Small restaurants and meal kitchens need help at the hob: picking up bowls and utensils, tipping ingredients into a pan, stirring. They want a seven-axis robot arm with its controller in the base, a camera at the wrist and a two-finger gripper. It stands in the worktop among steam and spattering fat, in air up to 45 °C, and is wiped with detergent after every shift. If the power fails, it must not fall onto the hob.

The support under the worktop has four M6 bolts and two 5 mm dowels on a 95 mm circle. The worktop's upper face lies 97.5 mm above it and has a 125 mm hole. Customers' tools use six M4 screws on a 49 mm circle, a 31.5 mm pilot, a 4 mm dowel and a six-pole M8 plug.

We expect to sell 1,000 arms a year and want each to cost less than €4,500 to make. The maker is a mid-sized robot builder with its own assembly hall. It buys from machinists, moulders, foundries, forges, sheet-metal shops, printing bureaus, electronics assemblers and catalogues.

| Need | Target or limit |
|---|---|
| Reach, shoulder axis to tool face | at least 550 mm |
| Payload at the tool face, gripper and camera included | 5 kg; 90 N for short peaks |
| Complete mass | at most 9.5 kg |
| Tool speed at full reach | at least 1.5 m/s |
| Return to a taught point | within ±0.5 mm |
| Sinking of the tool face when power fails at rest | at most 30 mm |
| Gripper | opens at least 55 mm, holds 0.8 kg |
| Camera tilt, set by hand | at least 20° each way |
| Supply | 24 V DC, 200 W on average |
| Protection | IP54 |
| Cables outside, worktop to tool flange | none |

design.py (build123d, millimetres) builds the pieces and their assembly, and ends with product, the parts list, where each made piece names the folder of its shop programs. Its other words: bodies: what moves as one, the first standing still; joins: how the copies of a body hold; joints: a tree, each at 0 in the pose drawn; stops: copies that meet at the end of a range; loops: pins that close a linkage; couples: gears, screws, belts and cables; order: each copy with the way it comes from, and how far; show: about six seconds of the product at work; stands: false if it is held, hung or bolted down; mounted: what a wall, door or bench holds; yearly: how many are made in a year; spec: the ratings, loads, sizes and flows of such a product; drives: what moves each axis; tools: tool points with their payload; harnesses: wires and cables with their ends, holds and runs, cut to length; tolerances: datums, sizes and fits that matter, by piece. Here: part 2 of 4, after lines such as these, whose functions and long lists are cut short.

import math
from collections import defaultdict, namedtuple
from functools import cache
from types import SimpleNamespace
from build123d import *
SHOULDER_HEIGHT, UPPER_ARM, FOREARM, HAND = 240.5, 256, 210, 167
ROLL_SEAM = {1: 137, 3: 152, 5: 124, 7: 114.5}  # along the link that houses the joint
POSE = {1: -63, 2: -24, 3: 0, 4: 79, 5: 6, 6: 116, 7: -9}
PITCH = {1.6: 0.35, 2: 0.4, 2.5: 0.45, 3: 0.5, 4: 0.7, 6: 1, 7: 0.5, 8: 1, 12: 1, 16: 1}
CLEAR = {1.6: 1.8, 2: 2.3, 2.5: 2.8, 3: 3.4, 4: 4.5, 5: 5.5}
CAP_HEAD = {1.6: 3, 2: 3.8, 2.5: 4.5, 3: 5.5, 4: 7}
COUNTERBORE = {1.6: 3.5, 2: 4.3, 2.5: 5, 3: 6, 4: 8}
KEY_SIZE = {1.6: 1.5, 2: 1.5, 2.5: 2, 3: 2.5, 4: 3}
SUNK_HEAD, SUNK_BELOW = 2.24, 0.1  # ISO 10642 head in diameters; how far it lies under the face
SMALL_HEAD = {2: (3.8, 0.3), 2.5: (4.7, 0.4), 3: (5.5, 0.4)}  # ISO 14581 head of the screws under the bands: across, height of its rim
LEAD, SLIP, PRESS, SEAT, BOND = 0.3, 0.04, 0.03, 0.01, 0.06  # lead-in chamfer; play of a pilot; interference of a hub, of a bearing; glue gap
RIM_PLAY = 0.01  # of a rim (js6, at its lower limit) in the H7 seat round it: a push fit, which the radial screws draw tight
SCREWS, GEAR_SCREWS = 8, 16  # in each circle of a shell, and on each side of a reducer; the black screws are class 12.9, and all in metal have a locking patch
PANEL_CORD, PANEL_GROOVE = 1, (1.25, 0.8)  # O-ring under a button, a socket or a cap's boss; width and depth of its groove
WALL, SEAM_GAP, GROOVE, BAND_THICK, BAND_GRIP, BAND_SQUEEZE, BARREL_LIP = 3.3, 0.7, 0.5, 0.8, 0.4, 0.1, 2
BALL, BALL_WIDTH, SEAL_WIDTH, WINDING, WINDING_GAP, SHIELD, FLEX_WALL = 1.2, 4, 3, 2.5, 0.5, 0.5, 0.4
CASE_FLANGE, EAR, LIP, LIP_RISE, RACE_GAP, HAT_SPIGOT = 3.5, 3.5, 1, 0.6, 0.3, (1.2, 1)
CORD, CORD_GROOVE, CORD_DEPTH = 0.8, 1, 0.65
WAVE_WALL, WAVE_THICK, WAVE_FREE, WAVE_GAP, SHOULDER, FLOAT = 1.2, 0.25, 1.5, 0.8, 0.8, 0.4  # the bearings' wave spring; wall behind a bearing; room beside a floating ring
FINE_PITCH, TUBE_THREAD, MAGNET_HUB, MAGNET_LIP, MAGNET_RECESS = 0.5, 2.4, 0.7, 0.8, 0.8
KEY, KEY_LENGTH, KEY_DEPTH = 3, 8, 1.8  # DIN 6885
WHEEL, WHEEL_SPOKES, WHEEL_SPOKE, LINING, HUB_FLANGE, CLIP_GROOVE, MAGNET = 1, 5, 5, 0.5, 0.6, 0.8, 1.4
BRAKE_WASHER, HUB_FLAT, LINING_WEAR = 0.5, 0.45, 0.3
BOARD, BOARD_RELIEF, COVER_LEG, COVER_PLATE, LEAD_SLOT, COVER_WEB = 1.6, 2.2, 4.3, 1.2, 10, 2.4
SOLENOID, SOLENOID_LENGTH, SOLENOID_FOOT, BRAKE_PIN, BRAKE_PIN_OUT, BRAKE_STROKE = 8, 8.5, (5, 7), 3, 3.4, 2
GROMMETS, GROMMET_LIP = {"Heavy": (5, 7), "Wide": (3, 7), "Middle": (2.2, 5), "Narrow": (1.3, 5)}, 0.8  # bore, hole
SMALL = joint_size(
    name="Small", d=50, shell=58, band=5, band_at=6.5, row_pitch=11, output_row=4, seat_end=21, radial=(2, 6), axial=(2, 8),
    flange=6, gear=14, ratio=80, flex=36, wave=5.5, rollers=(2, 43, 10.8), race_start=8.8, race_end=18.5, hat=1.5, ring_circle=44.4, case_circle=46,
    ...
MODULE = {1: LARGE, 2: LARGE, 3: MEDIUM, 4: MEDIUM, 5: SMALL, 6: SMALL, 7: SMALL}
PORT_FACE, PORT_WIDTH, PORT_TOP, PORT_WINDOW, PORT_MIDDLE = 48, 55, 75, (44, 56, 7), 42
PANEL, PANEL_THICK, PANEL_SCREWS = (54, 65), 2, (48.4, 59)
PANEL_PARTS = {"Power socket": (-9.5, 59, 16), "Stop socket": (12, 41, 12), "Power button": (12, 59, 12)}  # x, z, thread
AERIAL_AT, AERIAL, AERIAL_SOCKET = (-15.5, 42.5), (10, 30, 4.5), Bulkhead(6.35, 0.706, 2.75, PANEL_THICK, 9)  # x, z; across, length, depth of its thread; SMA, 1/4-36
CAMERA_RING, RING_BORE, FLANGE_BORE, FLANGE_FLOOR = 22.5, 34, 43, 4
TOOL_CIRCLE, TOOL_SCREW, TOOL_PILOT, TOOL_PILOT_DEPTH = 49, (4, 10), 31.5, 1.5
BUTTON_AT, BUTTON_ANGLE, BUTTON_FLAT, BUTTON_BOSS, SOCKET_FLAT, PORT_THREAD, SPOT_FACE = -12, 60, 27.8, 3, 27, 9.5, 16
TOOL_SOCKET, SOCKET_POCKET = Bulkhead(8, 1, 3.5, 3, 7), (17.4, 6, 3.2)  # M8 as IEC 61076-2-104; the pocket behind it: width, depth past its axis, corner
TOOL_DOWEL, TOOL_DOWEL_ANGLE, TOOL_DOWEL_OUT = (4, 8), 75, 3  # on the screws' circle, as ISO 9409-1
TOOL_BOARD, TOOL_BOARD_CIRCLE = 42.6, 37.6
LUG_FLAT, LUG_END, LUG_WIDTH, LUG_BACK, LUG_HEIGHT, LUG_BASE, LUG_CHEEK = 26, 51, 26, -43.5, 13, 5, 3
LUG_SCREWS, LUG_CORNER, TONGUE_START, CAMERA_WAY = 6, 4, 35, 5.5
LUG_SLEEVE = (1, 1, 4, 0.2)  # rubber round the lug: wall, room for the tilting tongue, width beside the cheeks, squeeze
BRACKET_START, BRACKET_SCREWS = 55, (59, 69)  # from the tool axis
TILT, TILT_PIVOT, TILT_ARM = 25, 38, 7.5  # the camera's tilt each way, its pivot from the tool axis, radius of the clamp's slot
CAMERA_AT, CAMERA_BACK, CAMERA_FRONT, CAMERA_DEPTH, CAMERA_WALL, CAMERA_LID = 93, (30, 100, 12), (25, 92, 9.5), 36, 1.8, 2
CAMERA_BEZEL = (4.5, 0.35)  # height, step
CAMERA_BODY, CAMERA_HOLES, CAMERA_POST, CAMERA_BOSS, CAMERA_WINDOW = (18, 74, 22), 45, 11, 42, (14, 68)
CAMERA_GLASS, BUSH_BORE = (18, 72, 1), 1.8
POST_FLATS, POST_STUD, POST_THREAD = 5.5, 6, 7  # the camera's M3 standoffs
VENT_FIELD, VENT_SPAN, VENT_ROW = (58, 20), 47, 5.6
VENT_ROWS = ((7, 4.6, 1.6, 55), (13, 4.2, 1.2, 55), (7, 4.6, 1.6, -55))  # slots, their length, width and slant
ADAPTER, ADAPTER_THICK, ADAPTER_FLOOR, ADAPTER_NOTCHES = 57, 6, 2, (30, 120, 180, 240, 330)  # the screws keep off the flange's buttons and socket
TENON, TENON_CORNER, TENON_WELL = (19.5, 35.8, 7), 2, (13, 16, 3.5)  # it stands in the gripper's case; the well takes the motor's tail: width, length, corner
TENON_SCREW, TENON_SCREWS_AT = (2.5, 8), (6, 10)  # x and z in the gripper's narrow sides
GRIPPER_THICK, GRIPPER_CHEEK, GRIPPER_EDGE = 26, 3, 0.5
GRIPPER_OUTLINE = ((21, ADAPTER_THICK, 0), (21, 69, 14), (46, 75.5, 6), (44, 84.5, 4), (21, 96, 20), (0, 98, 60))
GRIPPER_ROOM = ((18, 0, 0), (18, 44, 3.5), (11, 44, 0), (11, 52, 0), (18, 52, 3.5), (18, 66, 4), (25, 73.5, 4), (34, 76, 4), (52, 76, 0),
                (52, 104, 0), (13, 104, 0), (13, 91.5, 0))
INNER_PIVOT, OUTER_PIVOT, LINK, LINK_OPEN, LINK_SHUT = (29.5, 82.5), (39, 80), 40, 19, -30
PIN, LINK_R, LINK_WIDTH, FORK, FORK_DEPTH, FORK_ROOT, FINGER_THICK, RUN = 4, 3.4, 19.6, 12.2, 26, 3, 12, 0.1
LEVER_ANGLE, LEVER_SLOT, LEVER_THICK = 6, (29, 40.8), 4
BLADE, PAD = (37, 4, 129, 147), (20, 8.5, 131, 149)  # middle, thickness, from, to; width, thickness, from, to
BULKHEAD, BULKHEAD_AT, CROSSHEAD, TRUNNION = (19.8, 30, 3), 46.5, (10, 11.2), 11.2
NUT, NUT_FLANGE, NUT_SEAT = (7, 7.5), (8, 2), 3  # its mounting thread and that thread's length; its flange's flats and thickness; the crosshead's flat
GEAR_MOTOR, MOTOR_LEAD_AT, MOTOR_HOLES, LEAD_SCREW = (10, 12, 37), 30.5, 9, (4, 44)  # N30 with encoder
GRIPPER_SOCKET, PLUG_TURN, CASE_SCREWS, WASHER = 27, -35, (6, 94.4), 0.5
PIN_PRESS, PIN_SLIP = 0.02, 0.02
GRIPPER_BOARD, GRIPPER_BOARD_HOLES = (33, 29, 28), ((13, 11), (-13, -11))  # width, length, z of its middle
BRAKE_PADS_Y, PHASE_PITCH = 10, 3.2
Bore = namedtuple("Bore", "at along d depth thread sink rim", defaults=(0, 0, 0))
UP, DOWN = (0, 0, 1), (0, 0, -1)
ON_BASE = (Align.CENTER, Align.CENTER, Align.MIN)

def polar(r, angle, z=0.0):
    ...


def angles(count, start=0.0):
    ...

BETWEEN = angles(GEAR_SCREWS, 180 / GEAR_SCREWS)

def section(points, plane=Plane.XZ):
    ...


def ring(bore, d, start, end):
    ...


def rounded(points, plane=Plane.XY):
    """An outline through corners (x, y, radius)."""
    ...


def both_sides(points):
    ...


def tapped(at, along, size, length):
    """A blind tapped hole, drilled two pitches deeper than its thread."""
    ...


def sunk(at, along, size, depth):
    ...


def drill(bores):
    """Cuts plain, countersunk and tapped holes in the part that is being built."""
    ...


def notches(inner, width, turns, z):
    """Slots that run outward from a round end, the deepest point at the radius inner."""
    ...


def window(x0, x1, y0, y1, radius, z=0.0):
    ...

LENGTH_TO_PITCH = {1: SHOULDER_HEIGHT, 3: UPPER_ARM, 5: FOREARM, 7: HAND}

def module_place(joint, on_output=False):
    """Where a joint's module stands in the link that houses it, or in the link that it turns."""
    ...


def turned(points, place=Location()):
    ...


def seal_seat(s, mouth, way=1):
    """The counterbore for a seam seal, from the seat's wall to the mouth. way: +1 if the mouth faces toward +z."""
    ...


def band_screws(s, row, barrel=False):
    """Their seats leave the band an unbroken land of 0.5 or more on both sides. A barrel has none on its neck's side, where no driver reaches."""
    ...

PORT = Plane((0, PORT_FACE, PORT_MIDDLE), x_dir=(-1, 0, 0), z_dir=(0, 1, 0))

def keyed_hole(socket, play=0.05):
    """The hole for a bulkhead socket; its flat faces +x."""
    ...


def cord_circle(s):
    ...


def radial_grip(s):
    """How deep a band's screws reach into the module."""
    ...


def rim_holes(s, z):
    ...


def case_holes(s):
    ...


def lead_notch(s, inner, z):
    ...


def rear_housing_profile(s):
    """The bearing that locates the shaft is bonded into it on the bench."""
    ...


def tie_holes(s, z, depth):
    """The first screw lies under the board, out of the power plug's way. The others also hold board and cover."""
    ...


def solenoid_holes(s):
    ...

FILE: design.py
def board_reliefs(s):
    """The board bears only round its screws."""
    return [window(-s.leg, s.leg, -s.d, s.d, 0, s.board), window(0, s.d, -s.leg, s.d, 0, s.board)]


def make_rear_housing(s):
    with BuildPart() as housing:
        revolve(section(rear_housing_profile(s)))
        extrude(lead_notch(s, s.chamber_r + 1.2, s.board), s.case_end - s.board, mode=Mode.SUBTRACT)
        for relief in board_reliefs(s):
            extrude(relief, -BOARD_RELIEF, mode=Mode.SUBTRACT)
        drill(tie_holes(s, s.board, s.board - s.case_end) + solenoid_holes(s))
    return housing.part


def grommet_holes(s):
    return [Bore((0, way * s.pigtail, COVER_LEG), UP, GROMMETS[size][1], COVER_PLATE) for way, size in ((-1, s.grommet), (1, "Narrow"))]


def cover_windows(s):
    """Openings for the wire loops, the bus plugs with the wires that leave them, and the brake solenoid."""
    half, side, far = s.plug_window - COVER_WEB, s.leg - 0.5, s.r + 8
    power, signals = (s.pigtail - b.d / 2 - COVER_WEB for b in grommet_holes(s))
    return [window(-half, half, -power, signals, 4), window(-far, 5.5 - s.pin_r, -side, side, 3.5), window(s.plug_window, far, -side, far, 1.6)]


def make_joint_cover(s):
    height = COVER_LEG + COVER_PLATE
    with BuildPart() as cover:
        Cylinder(s.rear_r, height, align=ON_BASE)
        Box(s.d, 2 * s.leg, COVER_LEG, align=ON_BASE, mode=Mode.SUBTRACT)
        Box(2 * s.leg, s.d, COVER_LEG, align=ON_BASE, mode=Mode.SUBTRACT)
        for opening in cover_windows(s):
            extrude(opening, height, mode=Mode.SUBTRACT)
        drill(tie_holes(s, height, height)[1:] + grommet_holes(s))
    return cover.part


def spacer_profile(s):
    bore, r = s.shaft / 2 + 0.05, s.shaft / 2 + 1
    return [(bore, s.stack_end), (r, s.stack_end), (r, s.rear_ball), (bore, s.rear_ball, 0.2)]


def make_rotor_spacer(s):
    with BuildPart() as spacer:
        revolve(section(spacer_profile(s)))
    return spacer.part


def make_shield(s):
    with BuildPart() as shield:
        revolve(ring(s.shaft_ball[0] + 3, s.stator + 0.9, 0, SHIELD))
    return shield.part


def clip_groove(s):
    return s.clip[1] / 2, s.clip[0] / 2, s.spring_seat - s.clip[2], s.spring_seat - s.clip[2] + CLIP_GROOVE


def brake_hub_profile(s):
    """The recess in its back centres the motor's encoder ring."""
    bore, nose, front, rim = (s.shaft - SEAT - PRESS) / 2, s.shaft / 2 + 0.8, s.rear_ball + BALL_WIDTH, s.wheel_root
    recess, back = (s.motor_magnet[1] + SLIP) / 2, s.shaft_end + MAGNET_RECESS
    root, r, start, end = clip_groove(s)
    return [(bore, front, 0.2), (nose, front), (nose, front + 0.2), (r, front + 0.2), (r, start), (root, start), (root, end), (r, end),
            (r, s.shaft_end - HUB_FLANGE), (rim, s.shaft_end - HUB_FLANGE), (rim, back), (recess, back), (recess, s.shaft_end), (bore, s.shaft_end)]


def hub_flats(s):
    """Across the two flats that drive the pressure washer."""
    return s.clip[0] - 2 * HUB_FLAT


def make_brake_hub(s):
    with BuildPart() as hub:
        revolve(section(brake_hub_profile(s)))
        with BuildSketch(Plane.XY.offset(s.wheel + LINING_WEAR)):
            Rectangle(s.d, s.d)
            Rectangle(s.d, hub_flats(s), mode=Mode.SUBTRACT)
        extrude(amount=s.rear_ball - s.wheel, mode=Mode.SUBTRACT)
    return hub.part


def make_brake_washer(s):
    """It is keyed to the hub, so that the wheel slips on it, and spring and retaining ring turn with the hub."""
    with BuildPart() as washer:
        Cylinder(s.wheel_root, BRAKE_WASHER, align=ON_BASE)
        with BuildSketch():
            Circle(s.clip[0] / 2 + 0.1)
            Rectangle(s.d, hub_flats(s) + 0.15, mode=Mode.INTERSECT)
        extrude(amount=BRAKE_WASHER, mode=Mode.SUBTRACT)
    return washer.part


def make_brake_wheel(s):
    """A star whose gaps give the pin 2.4 to 3 ms to drop at full speed; it is drawn with a gap at the pin. A disc spring clamps it between the keyed washer and the hub's lining,
    where it slips at 133, 69 or 36 N m on the joint: twice the rated torque or more."""
    with BuildPart() as wheel:
        with BuildSketch():
            with PolarLocations(s.wheel_root, WHEEL_SPOKES, 180 + 180 / WHEEL_SPOKES):
                Rectangle(s.wheel_root, WHEEL_SPOKE)
            Circle(s.wheel_r, mode=Mode.INTERSECT)
            Circle(s.wheel_root)
            Circle((s.clip[0] + 0.25) / 2, mode=Mode.SUBTRACT)
        extrude(amount=WHEEL)
    return wheel.part


def outlet_holes(s):
    """The three pads of the bus's outlet stand round the axis of their grommet."""
    return [Bore(tuple(Vector(polar((s.outlet_hole + 1.3) / math.sqrt(3), a)) - (0, s.pigtail)), UP, s.outlet_hole, BOARD) for a in (210, 90, 330)]


def make_drive_board(s):
    with BuildPart() as board:
        revolve(ring(s.tube + 2.2, 2 * s.rear_r, 0, BOARD))
        extrude(window(-s.d, 4.6 - s.pin_r, -4.8, 4.8, 2), BOARD, mode=Mode.SUBTRACT)
        extrude(window(-s.d, -s.pin_r - 2.3, -9.8, 9.8, 1), BOARD, mode=Mode.SUBTRACT)
        drill([b._replace(d=2.2) for b in tie_holes(s, BOARD, BOARD)[1:]])
        drill([Bore((k * PHASE_PITCH, s.phase_y, 0), UP, s.pad_hole, BOARD) for k in (-1, 0, 1)] + outlet_holes(s))
    return board.part


# ---------------------------------------------------------------- joint module: bought parts; reducers and motors are built to the module's sizes
def rigid_ring_threads(s):
    return [Bore(polar(s.ring_circle / 2, a, s.flange), UP, s.axial[0], s.race_start - RACE_GAP - s.flange) for a in BETWEEN]


def raceway(s, play=0.0):
    """The vee in which the crossed rollers run."""
    size, circle, z = s.rollers
    r, half = circle / 2 - play, size / math.sqrt(2)
    return [(r, z - half), (r + half, z), (r, z + half)]


def make_rigid_ring(s):
    """The circular spline, in one piece with the crossed roller bearing's inner race; the rollers are drawn as a ridge on it."""
    teeth, back, race = s.flex / 2 + 0.05, s.race_start - RACE_GAP, s.rollers[1] / 2 - 0.03
    with BuildPart() as spline:
        revolve(section([(teeth, s.flange), (s.r - 0.2, s.flange), (s.r - 0.2, back), (race, back), *raceway(s, 0.03), (race, s.inner_end),
                         (teeth + 0.5, s.inner_end), (teeth + 0.5, s.flange + s.wave), (teeth, s.flange + s.wave)]))
        revolve(ring(cord_circle(s) - CORD_GROOVE, cord_circle(s) + CORD_GROOVE, s.flange, s.flange + CORD_DEPTH), mode=Mode.SUBTRACT)
        drill(rigid_ring_threads(s))
    return spline.part


def outer_race_threads(s):
    return ([Bore(polar(s.case_circle / 2, a, s.race_end), DOWN, s.axial[0], s.axial[1] - CASE_FLANGE - s.hat + 0.8) for a in BETWEEN]
            + [Bore(polar(s.r, a, s.fixed_row), polar(-1, a), s.radial[0], radial_grip(s) + 0.6) for a in angles(SCREWS)])


def make_outer_race(s):
    """The raceway lies ahead of the lip. All threads are in the solid collar behind it, whose recess centres the flexspline."""
    r, race, collar_start, bore = s.r - RIM_PLAY / 2, s.rollers[1] / 2, s.inner_end + RACE_GAP, s.flex / 2 + 1
    recess, floor = bore + HAT_SPIGOT[0], s.race_end - HAT_SPIGOT[1] - 0.2
    with BuildPart() as outer:
        revolve(section([(race, s.race_start), (s.rear_r, s.race_start), (s.rear_r, s.lip), (s.r + LIP_RISE, s.lip), (s.r + LIP_RISE, s.lip + LIP), (r, s.lip + LIP),
                         (r, s.race_end, LEAD), (recess, s.race_end), (recess, floor), (bore, floor), (bore, collar_start), (race, collar_start), *raceway(s)[::-1]]))
        drill(outer_race_threads(s))
    return outer.part


def make_flexspline(s):
    r, spigot, nose = s.flex / 2, s.flex / 2 + 1 + HAT_SPIGOT[0] - SEAT / 2, s.race_end - HAT_SPIGOT[1]
    with BuildPart() as hat:
        revolve(section([(r - FLEX_WALL, s.flange + 1), (r, s.flange + 1), (r, s.race_end), (r + 1, s.race_end), (r + 1, nose), (spigot, nose, 0.2), (spigot, s.race_end),
                         (s.rear_r, s.race_end), (s.rear_r, s.case_face), (r + 1, s.case_face), (r + 1, s.race_end + FLEX_WALL), (r - FLEX_WALL, s.race_end + FLEX_WALL)]))
        drill([b._replace(along=DOWN, depth=s.hat) for b in case_holes(s)])
    return hat.part


def make_wave_generator(s):
    front, r, bore, lip = s.flange + 1, s.flex / 2 - FLEX_WALL - 0.03, (s.nose - PRESS - SEAT) / 2, s.tube_ball[0] / 2 + 0.1
    end = min(front + s.wave + 1, s.seal - 0.5)
    with BuildPart() as cam:
        revolve(section([(lip, front), (r, front, LEAD), (r, front + s.wave - 1, LEAD), (bore + 3, front + s.wave - 1), (bore + 3, end),
                         (bore, end, LEAD), (bore, s.shaft_start), (lip, s.shaft_start)]))
    return cam.part


def make_ring(bore, d, start, end):
    with BuildPart() as part:
        revolve(ring(bore, d, start, end))
    return part.part


def make_stator(s):
    r, air = (s.stator - BOND) / 2, s.air / 2
    with BuildPart() as stator:
        revolve(ring(s.air, 2 * r, s.stack_start, s.stack_end))
        revolve(section([(air + 0.5, s.stack_start - WINDING, 0.8), (r - 1.6, s.stack_start - WINDING, 0.8), (r - 1.6, s.stack_end + WINDING, 0.4), (air + 0.5, s.stack_end + WINDING, 0.8)]))
    return stator.part


def make_rotor(s):
    with BuildPart() as rotor:
        revolve(ring(s.shaft + SEAT, s.air - 0.8, s.stack_start, s.stack_end))
        extrude(window(0, s.shaft / 2 + KEY - KEY_DEPTH + 0.2, -KEY / 2 - 0.01, KEY / 2 + 0.01, 0, s.stack_start), s.stack, mode=Mode.SUBTRACT)
    return rotor.part


def make_bearing_ring(bore, d, outer):
    """One ring of a sealed thin ball bearing. The balls are drawn as a ridge on the inner ring, which runs in the outer ring's groove."""
    r, way = (d / 2, -1) if outer else (bore / 2, 1)
    track, land, middle = (bore + d) / 4 - way * 0.02, r + way * (d - bore) / 6, BALL_WIDTH / 2
    with BuildPart() as race:
        revolve(section([(r, 0, 0.2), (land, 0), (land, 0.4), (track, 0.4), (track, middle - BALL / 2), (track + BALL / 2, middle), (track, middle + BALL / 2),
                         (track, BALL_WIDTH - 0.4), (land, BALL_WIDTH - 0.4), (land, BALL_WIDTH), (r, BALL_WIDTH, 0.2)]))
    return race.part


def make_bearing_spring(s):
    """A wave spring with a gap. It stands on z = 0, and is drawn 0.2 into the bearing."""
    r, waves, rise = s.shaft_ball[0] / 2 - 0.2, s.preload[0], WAVE_GAP + 0.2 - WAVE_THICK
    with BuildPart() as spring:
        for a in angles(8 * waves)[1:]:
            with BuildSketch(Plane(polar(r - WAVE_WALL / 2, a, rise * (1 + math.sin(math.radians(waves * a))) / 2), x_dir=UP, z_dir=polar(1, a + 90))):
                Rectangle(WAVE_THICK, WAVE_WALL, align=(Align.MIN, Align.CENTER))
        loft()
    return spring.part


def make_motor_magnet(s):
    bore, r = (d / 2 for d in s.motor_magnet)
    with BuildPart() as magnet:
        revolve(section([(bore, s.shaft_end), (r, s.shaft_end, 0.2), (r, s.shaft_end + MAGNET), (bore, s.shaft_end + MAGNET)]))
    return magnet.part


def make_output_magnet(s):
    """Its hub is centred on the tube and screws home on the tube's end. A key reaches its two slots through the board."""
    bore, hub, lip, front, end = s.tube / 2, s.tube / 2 + MAGNET_HUB, s.passage / 2 + 0.1, s.shaft_end + FLOAT, s.tube_end + MAGNET_LIP
    with BuildPart() as magnet:
        revolve(section([(bore, front), (bore + 5, front), (bore + 5, s.shaft_end + MAGNET), (hub, s.shaft_end + MAGNET), (hub, end), (lip, end), (lip, s.tube_end), (bore, s.tube_end)]))
        extrude(window(-s.tube, s.tube, -1, 1, 0, end), -0.5, mode=Mode.SUBTRACT)
    return magnet.part


def make_o_ring(bore, cord):
    with BuildPart() as o_ring:
        Torus((bore + cord) / 2, cord / 2)
    return o_ring.part


def make_brake_spring(s):
    """It sits at a quarter of its free cone, and is drawn 0.2 into the washer."""
    d, bore, thick, *_ = s.spring
    with BuildPart() as spring:
        revolve(section([(bore / 2, s.spring_seat), (d / 2, s.washer + 0.2 - thick), (d / 2, s.washer + 0.2), (bore / 2, s.spring_seat + thick)]))
    return spring.part


def make_retaining_ring(s):
    _, groove, thick, wall = s.clip
    with BuildPart() as clip:
        revolve(ring(groove, groove + 2 * wall, s.spring_seat - thick, s.spring_seat))
    return clip.part


def make_grommet(bore, hole):
    """The plate that it sits in stands on z = 0."""
    r, lip = hole / 2, GROMMET_LIP
    with BuildPart() as grommet:
        revolve(section([(bore / 2, -lip), (r + lip, -lip, LEAD), (r + lip, 0), (r, 0), (r, COVER_PLATE), (r + lip, COVER_PLATE), (r + lip, COVER_PLATE + lip, LEAD), (bore / 2, COVER_PLATE + lip)]))
    return grommet.part


def make_key():
    with BuildPart() as key:
        with BuildSketch():
            SlotOverall(KEY_LENGTH, KEY)
        extrude(amount=KEY)
    return key.part


def make_brake_solenoid():
    """Its foot stands on z = 0."""
    x, y = SOLENOID_FOOT
    with BuildPart() as solenoid:
        with BuildSketch():
            Polygon((0, 3.5), (2.2 - x, 3.5), (2.2 - x, y + 2.2), (-x - 1, y + 2.2), (-x - 2.2, y + 1), (-x - 2.2, 0), (0, 0), align=None)
            mirror(about=Plane.XZ)
            with Locations((-x, y), (-x, -y)):
                Circle(CLEAR[2] / 2, mode=Mode.SUBTRACT)
        extrude(amount=BOARD)
        Cylinder(SOLENOID / 2, SOLENOID_LENGTH, align=ON_BASE)
        Cylinder(BRAKE_PIN / 2 + 0.02, SOLENOID_LENGTH, align=ON_BASE, mode=Mode.SUBTRACT)
    return solenoid.part


def make_brake_pin():
    """Drawn back by the coil; without power its spring drops it right through the wheel, between two spokes."""
    with BuildPart() as pin:
        revolve(section([(0, -BRAKE_PIN_OUT), (BRAKE_PIN / 2, -BRAKE_PIN_OUT), (BRAKE_PIN / 2, SOLENOID_LENGTH), (0, SOLENOID_LENGTH)]))
    return pin.part


# ---------------------------------------------------------------- camera ring, tool flange and camera
RING_SEAM = ROLL_SEAM[7] - HAND
RING_FACE = RING_SEAM + SMALL.seam
FLANGE_SEAM, SPIGOT_END = RING_SEAM + CAMERA_RING, RING_FACE + CAMERA_RING
RING_ROW, FLANGE_ROW = RING_FACE - SMALL.output_row, SPIGOT_END - SMALL.output_row
LUG_MIDDLE = LUG_BACK + LUG_HEIGHT / 2
SPIGOT_GROOVE = SMALL.r - PANEL_GROOVE[1], FLANGE_SEAM + 1, FLANGE_SEAM + 1 + PANEL_GROOVE[0]  # for the tool flange's O-ring: radius, from, to
INWARD, OUTWARD = (1, 0, 0), (-1, 0, 0)


def band_groove(s, row):
    return [(s.shell / 2, row - s.band / 2), (s.groove_r, row - s.band / 2), (s.groove_r, row + s.band / 2), (s.shell / 2, row + s.band / 2)]


def camera_ring_profile():
    s, mouth, shoulder, spigot = SMALL, RING_SEAM + SEAM_GAP / 2, FLANGE_SEAM - SEAM_GAP, SMALL.r - RIM_PLAY / 2
    return [*seal_seat(s, mouth, -1), (s.shell / 2, mouth), *band_groove(s, RING_ROW), (s.shell / 2, shoulder), (spigot, shoulder), (spigot, SPIGOT_END, LEAD),
            (RING_BORE / 2, SPIGOT_END), (RING_BORE / 2, RING_FACE), (s.r, RING_FACE)]


def ring_flat_holes():
    return [Bore((-LUG_FLAT, 0, LUG_MIDDLE), INWARD, CAMERA_WAY, 11), *(tapped((-LUG_FLAT, way * LUG_SCREWS, LUG_MIDDLE), INWARD, 2.5, 6) for way in (1, -1))]


def tool_board_holes():
    return [tapped(polar(TOOL_BOARD_CIRCLE / 2, a, SPIGOT_END), DOWN, 2, 5.2) for a in (22.5, 112.5, 247.5)]


def make_camera_ring():
    with BuildPart() as collar_ring:
        revolve(section(camera_ring_profile()))
        revolve(ring(2 * SPIGOT_GROOVE[0], SMALL.d, *SPIGOT_GROOVE[1:]), mode=Mode.SUBTRACT)
        extrude(window(-40, -LUG_FLAT, -20, 20, 0, LUG_BACK - 0.2), LUG_HEIGHT + 2, mode=Mode.SUBTRACT)
        drill(band_screws(SMALL, RING_ROW) + rim_holes(SMALL, FLANGE_ROW) + ring_flat_holes() + tool_board_holes())
    return collar_ring.part


def tool_flange_profile():
    s = SMALL
    return [(0, -FLANGE_FLOOR), (FLANGE_BORE / 2, -FLANGE_FLOOR), (FLANGE_BORE / 2, SPIGOT_END), (s.r, SPIGOT_END), (s.r, FLANGE_SEAM, LEAD), (s.shell / 2, FLANGE_SEAM),
            *band_groove(s, FLANGE_ROW), (s.shell / 2, 0, 0.6), (TOOL_PILOT / 2, 0, LEAD), (TOOL_PILOT / 2, -TOOL_PILOT_DEPTH), (0, -TOOL_PILOT_DEPTH)]


FLANGE_PORTS = {"Green button": (-BUTTON_ANGLE, BUTTON_FLAT, 12), "Blue button": (BUTTON_ANGLE, BUTTON_FLAT, 12), "Tool socket": (0, SOCKET_FLAT, 8)}


def flange_spot_faces():
    return [Bore(polar(flat + 2, a, BUTTON_AT), polar(-1, a), SPOT_FACE, 2) for a, flat, _ in FLANGE_PORTS.values()]


def flange_ports():
    return [tapped(polar(flat, a, BUTTON_AT), polar(-1, a), thread, PORT_THREAD) for name, (a, flat, thread) in FLANGE_PORTS.items() if name.endswith("button")]


def flange_socket_hole():
    return Plane((SOCKET_FLAT, 0, BUTTON_AT), x_dir=UP, z_dir=INWARD) * keyed_hole(TOOL_SOCKET)


def socket_pocket():
    """The flat on which the socket's O-ring seals."""
    width, past, corner = SOCKET_POCKET
    return window(FLANGE_BORE / 2 - 8, SOCKET_FLAT - TOOL_SOCKET.wall, -width / 2, width / 2, corner, BUTTON_AT + past)

def tool_face_holes():
    """Six evenly spaced threads take any tool; three more lie between them, on the side that has no ports"""
    size, length = TOOL_SCREW
    return [tapped(polar(TOOL_CIRCLE / 2, a), DOWN, size, length - ADAPTER_FLOOR + 2 * PITCH[size]) for a in sorted({*angles(6, 30), *ADAPTER_NOTCHES})]


def tool_dowel_hole():
    return Bore(polar(TOOL_CIRCLE / 2, TOOL_DOWEL_ANGLE), DOWN, TOOL_DOWEL[0] - PIN_PRESS, TOOL_DOWEL[1] - TOOL_DOWEL_OUT + 0.8)


def button_boss_profile():
    """A turned ring that is bonded into the flange's spot face"""
    return [(6.05, 0), (7.95, 0), (7.95, BUTTON_BOSS, LEAD), (6.05, BUTTON_BOSS)]


def make_button_boss():
    with BuildPart() as boss:
        revolve(section(button_boss_profile()))
    return boss.part


def make_tool_flange():
    with BuildPart() as flange:
        revolve(section(tool_flange_profile()))
        drill(flange_spot_faces())
        extrude(socket_pocket(), FLANGE_SEAM, mode=Mode.SUBTRACT)
        extrude(flange_socket_hole(), TOOL_SOCKET.wall, dir=OUTWARD, mode=Mode.SUBTRACT)
        drill(band_screws(SMALL, FLANGE_ROW) + flange_ports() + tool_face_holes() + [tool_dowel_hole()])
    return flange.part


def make_tool_board():
    with BuildPart() as board:
        Cylinder(TOOL_BOARD / 2, BOARD, align=ON_BASE)
        drill([Bore((*b.at[:2], 0), UP, 2.2, BOARD) for b in tool_board_holes()])
    return board.part


def lug_base_holes():
    x = -LUG_FLAT - LUG_BASE
    return [Bore((x, 0, LUG_MIDDLE), INWARD, CAMERA_WAY, LUG_BASE), *(sunk((x, way * LUG_SCREWS, LUG_MIDDLE), INWARD, 2.5, LUG_BASE) for way in (1, -1))]


def lug_pivot_holes():
    return [sunk((-TILT_PIVOT, side * LUG_WIDTH / 2, LUG_MIDDLE), (0, -side, 0), 3, LUG_CHEEK) for side in (1, -1)]


def lug_clamp_places():
    return [b._replace(at=(-TILT_PIVOT - TILT_ARM, *b.at[1:])) for b in lug_pivot_holes()]


def lug_outline():
    top = LUG_BACK + LUG_HEIGHT
    return rounded([(-LUG_FLAT, LUG_BACK, 0), (-LUG_FLAT, top, 0), (-LUG_END, top, LUG_CORNER), (-LUG_END, LUG_BACK, LUG_CORNER)], Plane.XZ)


def tilt_slot():
    """Its ends stop the clamp screw."""
    reach = TILT - math.degrees((CLEAR[2.5] - 2.5) / 2 / TILT_ARM)
    with BuildSketch(Plane.XZ) as sketch:
        with BuildLine():
            arc = CenterArc((-TILT_PIVOT, LUG_MIDDLE), TILT_ARM, 180 - reach, 2 * reach)
        SlotArc(arc, CLEAR[2.5])
    return sketch.sketch


def make_camera_lug():
    gap, outline, arc = LUG_WIDTH / 2 - LUG_CHEEK, lug_outline(), tilt_slot()
    with BuildPart() as lug:
        extrude(outline, LUG_WIDTH / 2, both=True)
        extrude(window(-LUG_END, -LUG_FLAT - LUG_BASE, -gap, gap, 0, LUG_BACK), LUG_HEIGHT, mode=Mode.SUBTRACT)
        extrude(arc, LUG_WIDTH / 2, both=True, mode=Mode.SUBTRACT)
        drill(lug_base_holes() + lug_pivot_holes())
    return lug.part


def make_lug_sleeve():
    """It covers the camera's lead between lug and tongue. The tongue tilts between its two flaps, which reach to the pivot."""
    wall, room, grip, squeeze = LUG_SLEEVE
    base, half = LUG_FLAT + LUG_BASE, LUG_WIDTH / 2
    start, gap = base - 1, half - LUG_CHEEK + 0.5
    with BuildPart() as sleeve:
        extrude(window(-TILT_PIVOT, -start, -half - wall, half + wall, 0, LUG_BACK - room - wall), LUG_HEIGHT + 2 * (room + wall))
        extrude(window(-LUG_END, -LUG_FLAT, squeeze - half, half - squeeze, 0, LUG_BACK + squeeze), LUG_HEIGHT - 2 * squeeze, mode=Mode.SUBTRACT)
        extrude(window(-LUG_END, -base, -gap, gap, 0, LUG_BACK - room), LUG_HEIGHT + 2 * room, mode=Mode.SUBTRACT)
        extrude(window(-LUG_END, -start - grip, -LUG_WIDTH, LUG_WIDTH, 0, LUG_BACK), LUG_HEIGHT, mode=Mode.SUBTRACT)
    return sleeve.part


def make_camera_bush():
    """It seals the cable way through lug and ring, and grips the camera's lead, which leaves it by a funnel. Its head stands on z = 0"""
    r, bore, grip, length = CAMERA_WAY / 2 + 0.25, BUSH_BORE / 2, LUG_BASE + 5, LUG_BASE + LUG_FLAT - RING_BORE / 2 + 0.5
    with BuildPart() as bush:
        revolve(section([(bore, -grip), (r - 0.9, -length), (r, -length, LEAD), (r, 0), (r + 0.2, 0), (r + 0.2, 1.5, LEAD), (bore, 1.5)]))
    return bush.part


TONGUE_HALF, TONGUE_END = LUG_WIDTH / 2 - LUG_CHEEK - 0.03, CAMERA_AT - CAMERA_BACK[0] / 2 - 0.2


def camera_outline(sizes, z, inset=0.0):
    across, along, radius = sizes
    return window(-CAMERA_AT - across / 2 + inset, -CAMERA_AT + across / 2 - inset, inset - along / 2, along / 2 - inset, radius - inset, z)


def bracket_plate_holes():
    back = LUG_BACK - CAMERA_LID
    return ([Bore((-CAMERA_AT, way * CAMERA_HOLES / 2, back), UP, CLEAR[3], CAMERA_LID) for way in (1, -1)]
            + [Bore((-CAMERA_AT, way * CAMERA_BOSS, back), UP, 2.5, CAMERA_LID) for way in (1, -1)])


def bracket_tongue_holes():
    return [Bore((-TONGUE_START, 0, LUG_MIDDLE), OUTWARD, CAMERA_WAY, TONGUE_END - TONGUE_START),
            *(tapped((b.at[0], -b.along[1] * TONGUE_HALF, b.at[2]), b.along, size, 8.8) for size, bores in ((3, lug_pivot_holes()), (2.5, lug_clamp_places())) for b in bores)]


def bracket_screws():
    return [sunk((-x, way * LUG_SCREWS, LUG_BACK - CAMERA_LID), UP, 2.5, CAMERA_LID) for x in BRACKET_SCREWS for way in (1, -1)]


def tongue_threads():
    return [tapped((*b.at[:2], LUG_BACK), UP, 2.5, 7) for b in bracket_screws()]


def tongue_outline():
    return window(-TONGUE_END, -TONGUE_START, -TONGUE_HALF, TONGUE_HALF, 0, LUG_BACK)


def make_camera_tongue():
    outline = tongue_outline()
    with BuildPart() as tongue:
        extrude(outline, LUG_HEIGHT)
        drill(bracket_tongue_holes() + tongue_threads())
    return tongue.part


def bracket_outline():
    across, along, radius = CAMERA_BACK
    half = [(TONGUE_HALF, BRACKET_START, 2), (TONGUE_HALF, CAMERA_AT - across / 2, 4.5), (along / 2, CAMERA_AT - across / 2, radius), (along / 2, CAMERA_AT + across / 2, radius)]
    return rounded([(-x, y, r) for y, x, r in both_sides(half)], Plane.XY.offset(LUG_BACK))


def make_camera_bracket(drilled=True):
    with BuildPart() as bracket:
        extrude(bracket_outline(), CAMERA_LID, dir=DOWN)
        drill(bracket_plate_holes())
        if drilled:
            drill(bracket_screws())
    return bracket.part


def make_camera_standoff():
    """It stands on z = 0, and its stud screws into the camera's back."""
    with BuildPart() as post:
        with BuildSketch():
            RegularPolygon(POST_FLATS / 2, 6, major_radius=False)
        extrude(amount=CAMERA_POST)
        revolve(section([(0, CAMERA_POST), (1.5, CAMERA_POST), (1.5, CAMERA_POST + POST_STUD, LEAD), (0, CAMERA_POST + POST_STUD)]))
        drill([Bore((0, 0, 0), UP, 3, POST_THREAD)])
    return post.part


def camera_body(inset=0.0):
    """The housing's outer form or, inset by its wall, the room in it."""
    with BuildPart() as body:
        for less in (inset,) if inset else (0, CAMERA_BEZEL[1]):
            loft([camera_outline(CAMERA_BACK, LUG_BACK, less), camera_outline(CAMERA_FRONT, LUG_BACK + CAMERA_DEPTH - inset, less)], ruled=True)
            if not less:
                split(bisect_by=Plane.XY.offset(LUG_BACK + CAMERA_DEPTH - CAMERA_BEZEL[0]), keep=Keep.BOTTOM)
        fillet(body.edges().group_by(Axis.Z)[-1], 3 - inset)
    return body.part


def camera_vents(reach=0.0):
    """The sunken field in the outer wall with its rows of slanted slots."""
    lean = math.atan((CAMERA_BACK[0] - CAMERA_FRONT[0]) / 2 / CAMERA_DEPTH)
    middle = (-CAMERA_AT - (CAMERA_BACK[0] + CAMERA_FRONT[0]) / 4, 0, LUG_BACK + CAMERA_DEPTH / 2)
    wall = Plane(middle, x_dir=(0, 1, 0), z_dir=(-math.cos(lean), 0, math.sin(lean)))
    with BuildPart() as vents:
        with BuildSketch(wall.offset(-0.5)):
            RectangleRounded(*VENT_FIELD, 2.5)
        extrude(amount=2 + reach, dir=OUTWARD)
        with BuildSketch(wall.offset(-CAMERA_WALL - 1)):
            for row, (count, length, width, slant) in enumerate(VENT_ROWS):
                with Locations((0, (1 - row) * VENT_ROW)), GridLocations(VENT_SPAN / (count - 1), 0, count, 1):
                    SlotOverall(length, width, rotation=slant)
        extrude(amount=CAMERA_WALL + 1, dir=OUTWARD)
    return vents.part


def camera_room():
    """What the mould's core forms: the room, less the screw bosses, with the lens window and the cable notch."""
    inside, front = camera_body(CAMERA_WALL), LUG_BACK + CAMERA_DEPTH
    with BuildPart() as room:
        add(inside)
        for way in (1, -1):
            add(turned([(0, LUG_BACK), (2.3, LUG_BACK), (2.6, LUG_BACK + 10), (2.9, front), (0, front)], Pos(-CAMERA_AT, way * CAMERA_BOSS)), mode=Mode.SUBTRACT)
            loft([window(-CAMERA_AT - half, -CAMERA_AT + half, way * (CAMERA_BOSS + 5) - 4, way * (CAMERA_BOSS + 5) + 4, 0, z) for half, z in ((0.5, LUG_BACK), (0.9, front))], mode=Mode.SUBTRACT)
            add(turned([(0, LUG_BACK), (0.9, LUG_BACK), (0.82, LUG_BACK + 7), (0, LUG_BACK + 7)], Pos(-CAMERA_AT, way * CAMERA_BOSS)))
        loft([camera_outline((*CAMERA_WINDOW, 6), z, inset) for z, inset in ((front - CAMERA_WALL - 0.5, -0.1), (front, 0))], ruled=True)
        with BuildSketch(Plane.YZ.offset(-TONGUE_END + 1)):
            Polygon((-3.5, LUG_BACK), (3.5, LUG_BACK), (3, LUG_MIDDLE + 3.5), (-3, LUG_MIDDLE + 3.5), align=None)
        extrude(amount=-6)
    return room.part


def make_camera_housing():
    outer, room, vents = camera_body(), camera_room(), camera_vents()
    with BuildPart() as housing:
        add(outer)
        add(room, mode=Mode.SUBTRACT)
        add(vents, mode=Mode.SUBTRACT)
    return housing.part


def make_camera_glass():
    across, along, thick = CAMERA_GLASS
    with BuildPart() as glass:
        extrude(camera_outline((across, along, 3), LUG_BACK + CAMERA_DEPTH - CAMERA_WALL), -thick)
    return glass.part


CAMERA_THREADS = [Bore((0, way * CAMERA_HOLES / 2, 0), UP, 3, 7.5) for way in (1, -1)]


def make_depth_camera():
    across, along, depth = CAMERA_BODY
    with BuildPart() as camera:
        extrude(window(-across / 2, across / 2, -along / 2, along / 2, 5), depth)
        extrude(window(-8, -3, -4.5, 4.5, 0), -5)
        drill(CAMERA_THREADS + [Bore((0, y, depth), DOWN, d, 0.8) for y, d in ((-27, 8), (-10, 6), (13, 8), (27, 7))])
    return camera.part


# ---------------------------------------------------------------- gripper
TENON_TOP = ADAPTER_THICK + TENON[2]


def adapter_profile():
    pilot, back = (TOOL_PILOT - SLIP) / 2, 0.2 - TOOL_PILOT_DEPTH
    return [(0, back), (pilot, back, LEAD), (pilot, 0), (ADAPTER / 2, 0, LEAD), (ADAPTER / 2, ADAPTER_THICK, LEAD), (0, ADAPTER_THICK)]


def adapter_notches():
    """Open to the rim, they sink the screws' heads flush."""
    width = COUNTERBORE[TOOL_SCREW[0]]
    return notches((TOOL_CIRCLE - width) / 2, width, ADAPTER_NOTCHES, ADAPTER_THICK)


def adapter_dowel_hole():
    return tool_dowel_hole()._replace(along=UP, d=TOOL_DOWEL[0] + PIN_SLIP, depth=TOOL_DOWEL_OUT + 0.8)


def adapter_tool_holes():
    return [Bore(polar(TOOL_CIRCLE / 2, a, ADAPTER_FLOOR), DOWN, CLEAR[TOOL_SCREW[0]], ADAPTER_FLOOR) for a in ADAPTER_NOTCHES]


def tenon_threads():
    return [tapped((b.at[0], -b.along[1] * TENON[1] / 2, b.at[2]), b.along, TENON_SCREW[0], 6) for side in (1, -1) for b in case_end_holes(side)]


def make_gripper_adapter():
    with BuildPart() as adapter:
        revolve(section(adapter_profile()))
        extrude(adapter_notches(), ADAPTER_FLOOR - ADAPTER_THICK, mode=Mode.SUBTRACT)
        with BuildSketch(Plane.XY.offset(ADAPTER_THICK)):
            RectangleRounded(*TENON[:2], TENON_CORNER)
        extrude(amount=TENON[2])
        chamfer(adapter.edges().group_by(Axis.Z)[-1], LEAD)
        with BuildSketch(Plane.XY.offset(TENON_TOP)):
            RectangleRounded(*TENON_WELL)
        extrude(amount=-TENON[2], mode=Mode.SUBTRACT)
        drill(adapter_tool_holes() + tenon_threads() + [adapter_dowel_hole()])
    return adapter.part


POCKET = GRIPPER_THICK / 2 - GRIPPER_CHEEK
CROSSHEAD_OPEN = INNER_PIVOT[1] + INNER_PIVOT[0] * math.tan(math.radians(LEVER_ANGLE))
CROSSHEAD_SHUT = INNER_PIVOT[1] + INNER_PIVOT[0] * math.tan(math.radians(LEVER_ANGLE + LINK_SHUT - LINK_OPEN))
LINK_REACH = polar(LINK, 90 - LINK_OPEN)[:2]
PIVOTS = [(way * y, z) for way in (1, -1) for y, z in (INNER_PIVOT, OUTER_PIVOT)]


def slot(start, end, width, plane=Plane.YZ):
    with BuildSketch(plane) as sketch:
        SlotCenterPoint(((start[0] + end[0]) / 2, (start[1] + end[1]) / 2), end, width)
    return sketch.sketch


def bulkhead_groove():
    z = BULKHEAD_AT + BULKHEAD[2] / 2
    return slot((-BULKHEAD[1] / 2, z), (BULKHEAD[1] / 2, z), BULKHEAD[2] + RUN)


def trunnion_groove():
    return slot((0, CROSSHEAD_SHUT), (0, CROSSHEAD_OPEN), PIN + RUN)


def case_screw_holes(side):
    y, z = CASE_SCREWS
    if side > 0:
        return [tapped((0, way * y, z), INWARD, 2, 8) for way in (1, -1)]
    return [Bore((0, way * y, z), OUTWARD, CLEAR[2], GRIPPER_THICK / 2) for way in (1, -1)]


def case_counterbores():
    return [Bore((-GRIPPER_THICK / 2, *b.at[1:]), INWARD, CAP_HEAD[2] + 0.3, 3) for b in case_screw_holes(-1)]


def case_end_holes(side):
    """For the screws that hold case and lid on the adapter's tenon."""
    (x, z), y = TENON_SCREWS_AT, GRIPPER_OUTLINE[0][0]
    return [sunk((side * x, way * y, z), (0, -way, 0), TENON_SCREW[0], y - GRIPPER_ROOM[0][0]) for way in (1, -1)]


def gripper_board_holes():
    return [tapped((POCKET, -x, GRIPPER_BOARD[2] + y), INWARD, 2, GRIPPER_CHEEK + 1) for x, y in GRIPPER_BOARD_HOLES]


def pivot_hole(side):
    """The pins are tight in the case; the lid slips off them."""
    return PIN - PIN_PRESS if side > 0 else PIN + PIN_SLIP


GRIPPER_PORT = Plane((0, -GRIPPER_OUTLINE[0][0], GRIPPER_SOCKET), x_dir=UP, z_dir=(0, -1, 0)).location * Rot(0, 0, PLUG_TURN)


def make_gripper_half(side):
    """side 1: the case, which carries the board; -1: the lid."""
    way = (side, 0, 0)
    with BuildPart() as half:
        extrude(rounded(both_sides(GRIPPER_OUTLINE), Plane.YZ), GRIPPER_THICK / 2, dir=way)
        for face, size in ((-1, GRIPPER_EDGE), (0, LEAD)):
            chamfer(half.faces().sort_by(Axis((0, 0, 0), way))[face].edges(), size)
        extrude(rounded(both_sides(GRIPPER_ROOM), Plane.YZ), POCKET, dir=way, mode=Mode.SUBTRACT)
        extrude(bulkhead_groove(), POCKET, dir=way, mode=Mode.SUBTRACT)
        extrude(trunnion_groove(), TRUNNION + 0.2, dir=way, mode=Mode.SUBTRACT)
        drill([Bore((0, y, z), way, pivot_hole(side), GRIPPER_THICK) for y, z in PIVOTS])
        extrude(GRIPPER_PORT * keyed_hole(TOOL_SOCKET), TOOL_SOCKET.wall, dir=(0, 1, 0), mode=Mode.SUBTRACT)
        drill(case_screw_holes(side) + case_end_holes(side))
        drill(gripper_board_holes() if side > 0 else case_counterbores())
    return half.part


def lever_point(r):
    """Along the drive link's lever; the link runs along z from its pivot."""
    return polar(r, 180 - LEVER_ANGLE + LINK_OPEN)[:2]


def link_outline(lever, x):
    with BuildSketch(Plane.YZ.offset(x)) as sketch:
        add(slot((0, 0), (0, LINK), 2 * LINK_R, Plane.XY))
        if lever:
            add(slot((0, 0), lever_point(LEVER_SLOT[1] + 0.5), 2 * LINK_R, Plane.XY))
            fillet(sketch.vertices().sort_by_distance((-LINK_R, LINK_R, 0))[0], 4.5)
    return sketch.sketch


def make_link(lever=False):
    """The outer link or, with its slotted lever, the drive link."""
    with BuildPart() as link:
        extrude(link_outline(False, -LINK_WIDTH / 2), LINK_WIDTH, dir=INWARD)
        if lever:
            extrude(link_outline(True, -LINK_WIDTH / 2), LEVER_THICK, dir=INWARD)
            extrude(slot(*map(lever_point, LEVER_SLOT), PIN + RUN), LINK_WIDTH, dir=OUTWARD, mode=Mode.SUBTRACT)
        with BuildSketch(Plane.XZ):
            with Locations((0, LINK)):
                RectangleRounded(FORK, 2 * FORK_DEPTH, FORK_ROOT)
        extrude(amount=2 * LINK_R, both=True, mode=Mode.SUBTRACT)
        drill([Bore((-LINK_WIDTH / 2, 0, z), INWARD, PIN + RUN, LINK_WIDTH) for z in (0, LINK)])
    return link.part


FINGER_PINS = [(y + LINK_REACH[0], z + LINK_REACH[1]) for y, z in (INNER_PIVOT, OUTER_PIVOT)]


def finger_outline():
    (y0, z0), (y1, z1) = FINGER_PINS
    middle, thick, root, tip = BLADE
    return rounded([(y0 - 3.5, z0 - 2.8, 3), (y1 + 2.7, z1 - 4.4, 3.4), (y1 + 4.4, z1 + 2.6, 3.4), (y0 + 2.5, z0 + 3.4, 3.5), (middle + thick / 2, root, 3.5),
                    (middle + thick / 2, tip, 0.5), (middle - thick / 2, tip, 0.5), (middle - thick / 2, root - 3.5, 4)], Plane.YZ)


def make_finger():
    with BuildPart() as finger:
        extrude(finger_outline(), FINGER_THICK / 2, both=True)
        drill([Bore((-FINGER_THICK / 2, y, z), INWARD, PIN - PIN_PRESS, FINGER_THICK) for y, z in FINGER_PINS])
    return finger.part


def pad_block():
    width, thick, start, end = PAD
    with BuildPart() as block:
        extrude(window(-width / 2, width / 2, -thick / 2, thick / 2, 1.5), end - start)
        fillet(block.edges().group_by(Axis.Z)[-1], 1)
    return block.part


def make_finger_pad():
    block = pad_block()
    with BuildPart() as pad:
        add(block)
        Box(FINGER_THICK, BLADE[1], BLADE[3] - PAD[2], align=ON_BASE, mode=Mode.SUBTRACT)
    return pad.part


def crosshead_profile():
    r, half = CROSSHEAD[0] / 2, CROSSHEAD[1] / 2
    return [(0, -TRUNNION), (PIN / 2, -TRUNNION, LEAD), (PIN / 2, -half), (r, -half), (r, half), (PIN / 2, half), (PIN / 2, TRUNNION, LEAD), (0, TRUNNION)]


def nut_thread():
    return tapped((-NUT_SEAT, 0, 0), INWARD, NUT[0], NUT_SEAT + CROSSHEAD[0] / 2 + 2 * PITCH[NUT[0]])


def make_crosshead():
    with BuildPart() as crosshead:
        revolve(section(crosshead_profile()))
        split(bisect_by=Plane.YZ.offset(-NUT_SEAT))
        drill([nut_thread()])
    return crosshead.part


def make_lead_nut():
    """It is screwed into the crosshead, on whose flat its flange bears while the fingers grip. The flange stands on z = 0."""
    (d, length), (flats, thick) = NUT, NUT_FLANGE
    with BuildPart() as nut:
        with BuildSketch():
            RegularPolygon(flats / 2, 6, major_radius=False)
        extrude(amount=thick)
        revolve(section([(0, -length), (d / 2, -length, LEAD), (d / 2, 0), (0, 0)]))
        drill([Bore((0, 0, thick), DOWN, LEAD_SCREW[0], thick + length)])
    return nut.part


def bulkhead_holes():
    return [Bore((0, way * MOTOR_HOLES / 2, BULKHEAD[2]), DOWN, CLEAR[1.6], BULKHEAD[2], sink=round(SUNK_HEAD * 1.6 + 2 * SUNK_BELOW, 2)) for way in (1, -1)]


def make_bulkhead(drilled=True):
    with BuildPart() as plate:
        with BuildSketch():
            RectangleRounded(*BULKHEAD[:2], 1)
            Circle(LEAD_SCREW[0] / 2 + 0.2, mode=Mode.SUBTRACT)
        extrude(amount=BULKHEAD[2])
        if drilled:
            drill(bulkhead_holes())
    return plate.part


MOTOR_THREADS = [Bore((0, way * MOTOR_HOLES / 2, 0), DOWN, 1.6, 3) for way in (1, -1)]


def make_gripper_motor():
    thick, width, length = GEAR_MOTOR
    with BuildPart() as motor:
        with BuildSketch():
            Circle(width / 2)
            Rectangle(thick, width + 1, mode=Mode.INTERSECT)
        extrude(amount=-length)
        extrude(window(-thick / 2, thick / 2, -width / 2 - 0.05, width / 2 + 0.05, 0.5), -9)
        drill(MOTOR_THREADS + [Bore((0, 0, 0), DOWN, 3.04, 6)])
    return motor.part


def make_lead_screw():
    d, length = LEAD_SCREW
    with BuildPart() as screw:
        revolve(section([(0, -5.9), (1.5, -5.9), (1.5, 3.2), (d / 2 - 0.02, 3.2), (d / 2 - 0.02, length, LEAD), (0, length)]))
    return screw.part


def make_gripper_board():
    width, length, _ = GRIPPER_BOARD
    with BuildPart() as board:
        extrude(window(-width / 2, width / 2, -length / 2, length / 2, 3), BOARD)
        drill([Bore((x, y, 0), UP, 2.2, BOARD) for x, y in GRIPPER_BOARD_HOLES])
    return board.part


# ---------------------------------------------------------------- standard parts
def make_screw(standard, d, length):
    r, head = d / 2, CAP_HEAD.get(d, 4.2) / 2
    tip = [(0, -length), (r, -length, 0.12 * d)]
    if standard == "ISO10642":
        top, profile = 0, [(r, r - SUNK_HEAD * r), (SUNK_HEAD * r, 0)]
    elif standard == "ISO14581":
        across, rim = SMALL_HEAD[d]
        top, profile = 0, [(r, r - across / 2 - rim), (across / 2, -rim), (across / 2, 0)]
    elif standard == "ISO7380":
        top, profile = 0.55 * d, [(r, 0), (0.95 * d, 0), (0.95 * d, 0.1 * d), (0.75 * d, 0.35 * d), (0.4 * d, 0.55 * d)]
    else:
        top = d if standard == "ISO4762" else 0.75 * d
        profile = [(r, 0), (head, 0), (head, top, 0.1 * d)]
    with BuildPart() as screw:
        revolve(section([*tip, *profile, (0, top)]))
        with BuildSketch(Plane.XY.offset(top)):
            RegularPolygon(KEY_SIZE.get(d, 1.5) * (0.5 if top > 0.6 * d else 0.4), 6, major_radius=False)
        extrude(amount=-0.45 * d, mode=Mode.SUBTRACT)
    return screw.part


def make_dowel(d, length):
    with BuildPart() as dowel:
        revolve(section([(0, 0), (d / 2, 0, d / 10), (d / 2, length, d / 10), (0, length)]))
    return dowel.part


def make_hexagon(flats, bore, length):
    """A nut or a standoff."""
    with BuildPart() as nut:
        with BuildSketch():
            RegularPolygon(flats / 2, 6, major_radius=False)
            Circle(bore / 2, mode=Mode.SUBTRACT)
        extrude(amount=length)
    return nut.part


PANEL_SHANK, SOCKET_NOSE, PLUG_ELBOW, PLUG_STUB, PLUG_FLUTES, BOOT = 9, TOOL_SOCKET.nose, 19, 13, 18, 21
SOCKET_TAIL = 5  # behind the wall


def flange_groove(r):
    """The groove for an O-ring under a flange."""
    width, depth = PANEL_GROOVE
    return [(r, depth), (r + width, depth), (r + width, 0)]


def make_button():
    """The panel's face is z = 0."""
    with BuildPart() as button:
        revolve(section([(0, -PANEL_SHANK), (6, -PANEL_SHANK, LEAD), *flange_groove(6), (7.5, 0), (7.5, 2, 0.5), (3, 2), (3, 3.4, 0.4), (0, 3.4)]))
    return button.part


def make_button_lens():
    with BuildPart() as lens:
        revolve(section([(3, 2), (6.6, 2), (6.6, 3.2, 0.5), (3, 3.2)]))
    return lens.part


def make_socket(thread):
    r = thread / 2
    with BuildPart() as socket:
        revolve(section([(0, -PANEL_SHANK), (r, -PANEL_SHANK, LEAD), *flange_groove(r), (r + 1.5, 0), (r + 1.5, 2, LEAD), (r, 2), (r, SOCKET_NOSE, LEAD), (r - 1, SOCKET_NOSE), (r - 1, 3), (0, 3)]))
    return socket.part


def make_bulkhead_socket(socket):
    """The wall's outer face is z = 0."""
    r, wall, (width, depth) = socket.thread / 2, -socket.wall, PANEL_GROOVE
    with BuildPart() as body:
        revolve(section([(0, wall - SOCKET_TAIL), (r - 0.5, wall - SOCKET_TAIL, LEAD), (r - 0.5, wall - 2), (r + 1.5, wall - 2, LEAD), (r + 1.5, wall), (r + width, wall),
                         (r + width, wall - depth), (r, wall - depth), (r, socket.nose, LEAD), (r - 1, socket.nose), (r - 1, socket.nose - 4), (0, socket.nose - 4)]))
        extrude(window(socket.flat, socket.thread, -r, r, 0, wall), socket.nose - wall, mode=Mode.SUBTRACT)
    return body.part


def make_aerial():
    (d, length, depth), r, nose = AERIAL, AERIAL_SOCKET.thread / 2, AERIAL_SOCKET.nose
    start = nose - depth
    with BuildPart() as aerial:
        revolve(section([(r, start), (d / 2, start, LEAD), (d / 2, start + 10), (d / 2 - 1, start + length, 1), (0, start + length), (0, nose), (r, nose)]))
    return aerial.part


def make_plug():
    """An angled M8 plug, screwed home on its socket: fluted coupling ring, body with its end cap, and the cable's gland nut."""
    elbow, end = 2 + PLUG_ELBOW, 2 + PLUG_ELBOW + 6
    with BuildPart() as plug:
        revolve(section([(4, 2), (5, 2, LEAD), (5, 10, LEAD), (4.2, 10), (4.2, 11), (4.7, 11), (4.7, end, 1), (0, end), (0, SOCKET_NOSE + 0.6), (4, SOCKET_NOSE + 0.6)]))
        for root, start in ((9.2, 4), (8.8, 14), (8.8, end - 2.2)):
            revolve(ring(root, 11, start, start + 0.6), mode=Mode.SUBTRACT)
        with BuildSketch(Plane.XY.offset(4.6)):
            with PolarLocations(5.1, PLUG_FLUTES):
                Circle(0.4)
        extrude(amount=5.4, mode=Mode.SUBTRACT)
        add(turned([(0, 0), (3.2, 0), (3.2, PLUG_STUB - 6), (3.8, PLUG_STUB - 6, LEAD), (3.8, PLUG_STUB, LEAD), (0, PLUG_STUB)], Pos(0, 0, elbow) * Rot(0, 90, 0)))
    return plug.part


def make_plug_boot():
    with BuildPart() as boot:
        revolve(section([(0, 0), (3.6, 0), (3.4, BOOT - 6), (2.2, BOOT), (0, BOOT)]))
    return boot.part


# ---------------------------------------------------------------- where each copy stands, what holds it, and the order
LINKS = ["base", "shoulder", "upper arm", "elbow", "forearm", "wrist", "hand", "tool"]
FRAME = [Location()]
for j in POSE:
    FRAME.append(FRAME[-1] * (Pos(0, 0, LENGTH_TO_PITCH[j]) * Rot(0, 0, POSE[j]) if j % 2 else Rot(0, POSE[j], 0)))
CASE = {j: FRAME[j - 1] * module_place(j) for j in POSE}
OUTPUT = {j: FRAME[j] * module_place(j, True) for j in POSE}
TOOL = FRAME[7]
GRIPPER_BOARD_PLACE = TOOL * Plane((POCKET - WASHER, 0, GRIPPER_BOARD[2]), x_dir=(0, -1, 0), z_dir=OUTWARD).location
GRIPPER_SOCKET_PLACE = TOOL * GRIPPER_PORT
FLANGE_PLACE = {name: TOOL * Plane(polar(flat + BUTTON_BOSS * name.endswith("button"), a, BUTTON_AT), x_dir=UP, z_dir=polar(1, a)).location for name, (a, flat, _) in FLANGE_PORTS.items()}
PANEL_PLACE = {name: PORT.location * Pos(-x, z - PORT_MIDDLE, PANEL_THICK) for name, (x, z, _) in PANEL_PARTS.items()}
AERIAL_PLACE = PORT.location * Pos(-AERIAL_AT[0], AERIAL_AT[1] - PORT_MIDDLE, PANEL_THICK)
CAMERA_PLACE = TOOL * Pos(-CAMERA_AT, 0, LUG_BACK + CAMERA_POST)

places, bodies, grommets, channels = defaultdict(list), defaultdict(list, base=[]), {}, {}
joins, joints, stops, couples, loops, drives, order = [], [], [], [], [], [], []


def at(frame, *point):
    return [round(v, 3) for v in (frame * Pos(*point)).position]


def way(frame, direction):
    return [round(v, 7) for v in (frame * Pos(*direction)).position - frame.position]


def put(piece, place, body):
    places[piece].append(place)
    bodies[body].append(f"{piece}-{len(places[piece])}")
    return bodies[body][-1]


def part_of(j, piece):
    return f"{MODULE[j].name} {piece}-{sum(MODULE[k] is MODULE[j] for k in range(1, j + 1))}"


def step(steps, copies, frame, direction, travel):
    steps.append({"put": copies if isinstance(copies, list) else [copies], "from": way(frame, direction), "travel": travel})
    return copies


def panel_seal(size, place, body):
    return put(f"O-ring M{size}", place * Pos(0, 0, PANEL_GROOVE[1] / 2), body)


def fit_control(steps, name, size, place, body):
    """A socket, or a button with its lit ring, on its O-ring."""
    step(steps, panel_seal(size, place, body), place, UP, 20)
    step(steps, [put(piece, place, body) for piece in (name, f"{name} lens")[:1 + name.endswith("button")]], place, UP, 20)


def fit_bulkhead(steps, socket, names, place, body):
    """names: of the socket, its O-ring and its nut."""
    for piece, depth in ((names[1], socket.wall + PANEL_GROOVE[1] / 2), (names[0], 0)):
        steps.append({"put": [put(piece, place * Pos(0, 0, -depth), body)], "path": [way(place, (0, 0, -16)), way(place, (-30, 0, 0))]})
    step(steps, put(names[2], place, body), place, UP, 20)


def screw_in(steps, kind, size, frame, bores, body, under=0.0):
    """Screws in these holes, their heads so far under the holes' mouths."""
    by_direction = defaultdict(list)
    for b in bores:
        seat_plane = Plane(Vector(b.at) + Vector(b.along) * (under + SUNK_BELOW * kind.endswith("sunk")), z_dir=-Vector(b.along))
        by_direction[tuple(seat_plane.z_dir)].append(put(f"{kind} screw M{size[0]}x{size[1]}", frame * seat_plane.location, body))
    for direction, copies in by_direction.items():
        step(steps, copies, frame, direction, size[1] + 40)
    return sum(by_direction.values(), [])


def fit_bearing(steps, number, frame, z, outer_body, inner_body, direction):
    """Gives the outer and the inner ring."""
    rings = [put(f"Bearing {number} {ring_name} ring", frame * Pos(0, 0, z), body) for ring_name, body in (("outer", outer_body), ("inner", inner_body))]
    return step(steps, rings, frame, direction, 70)
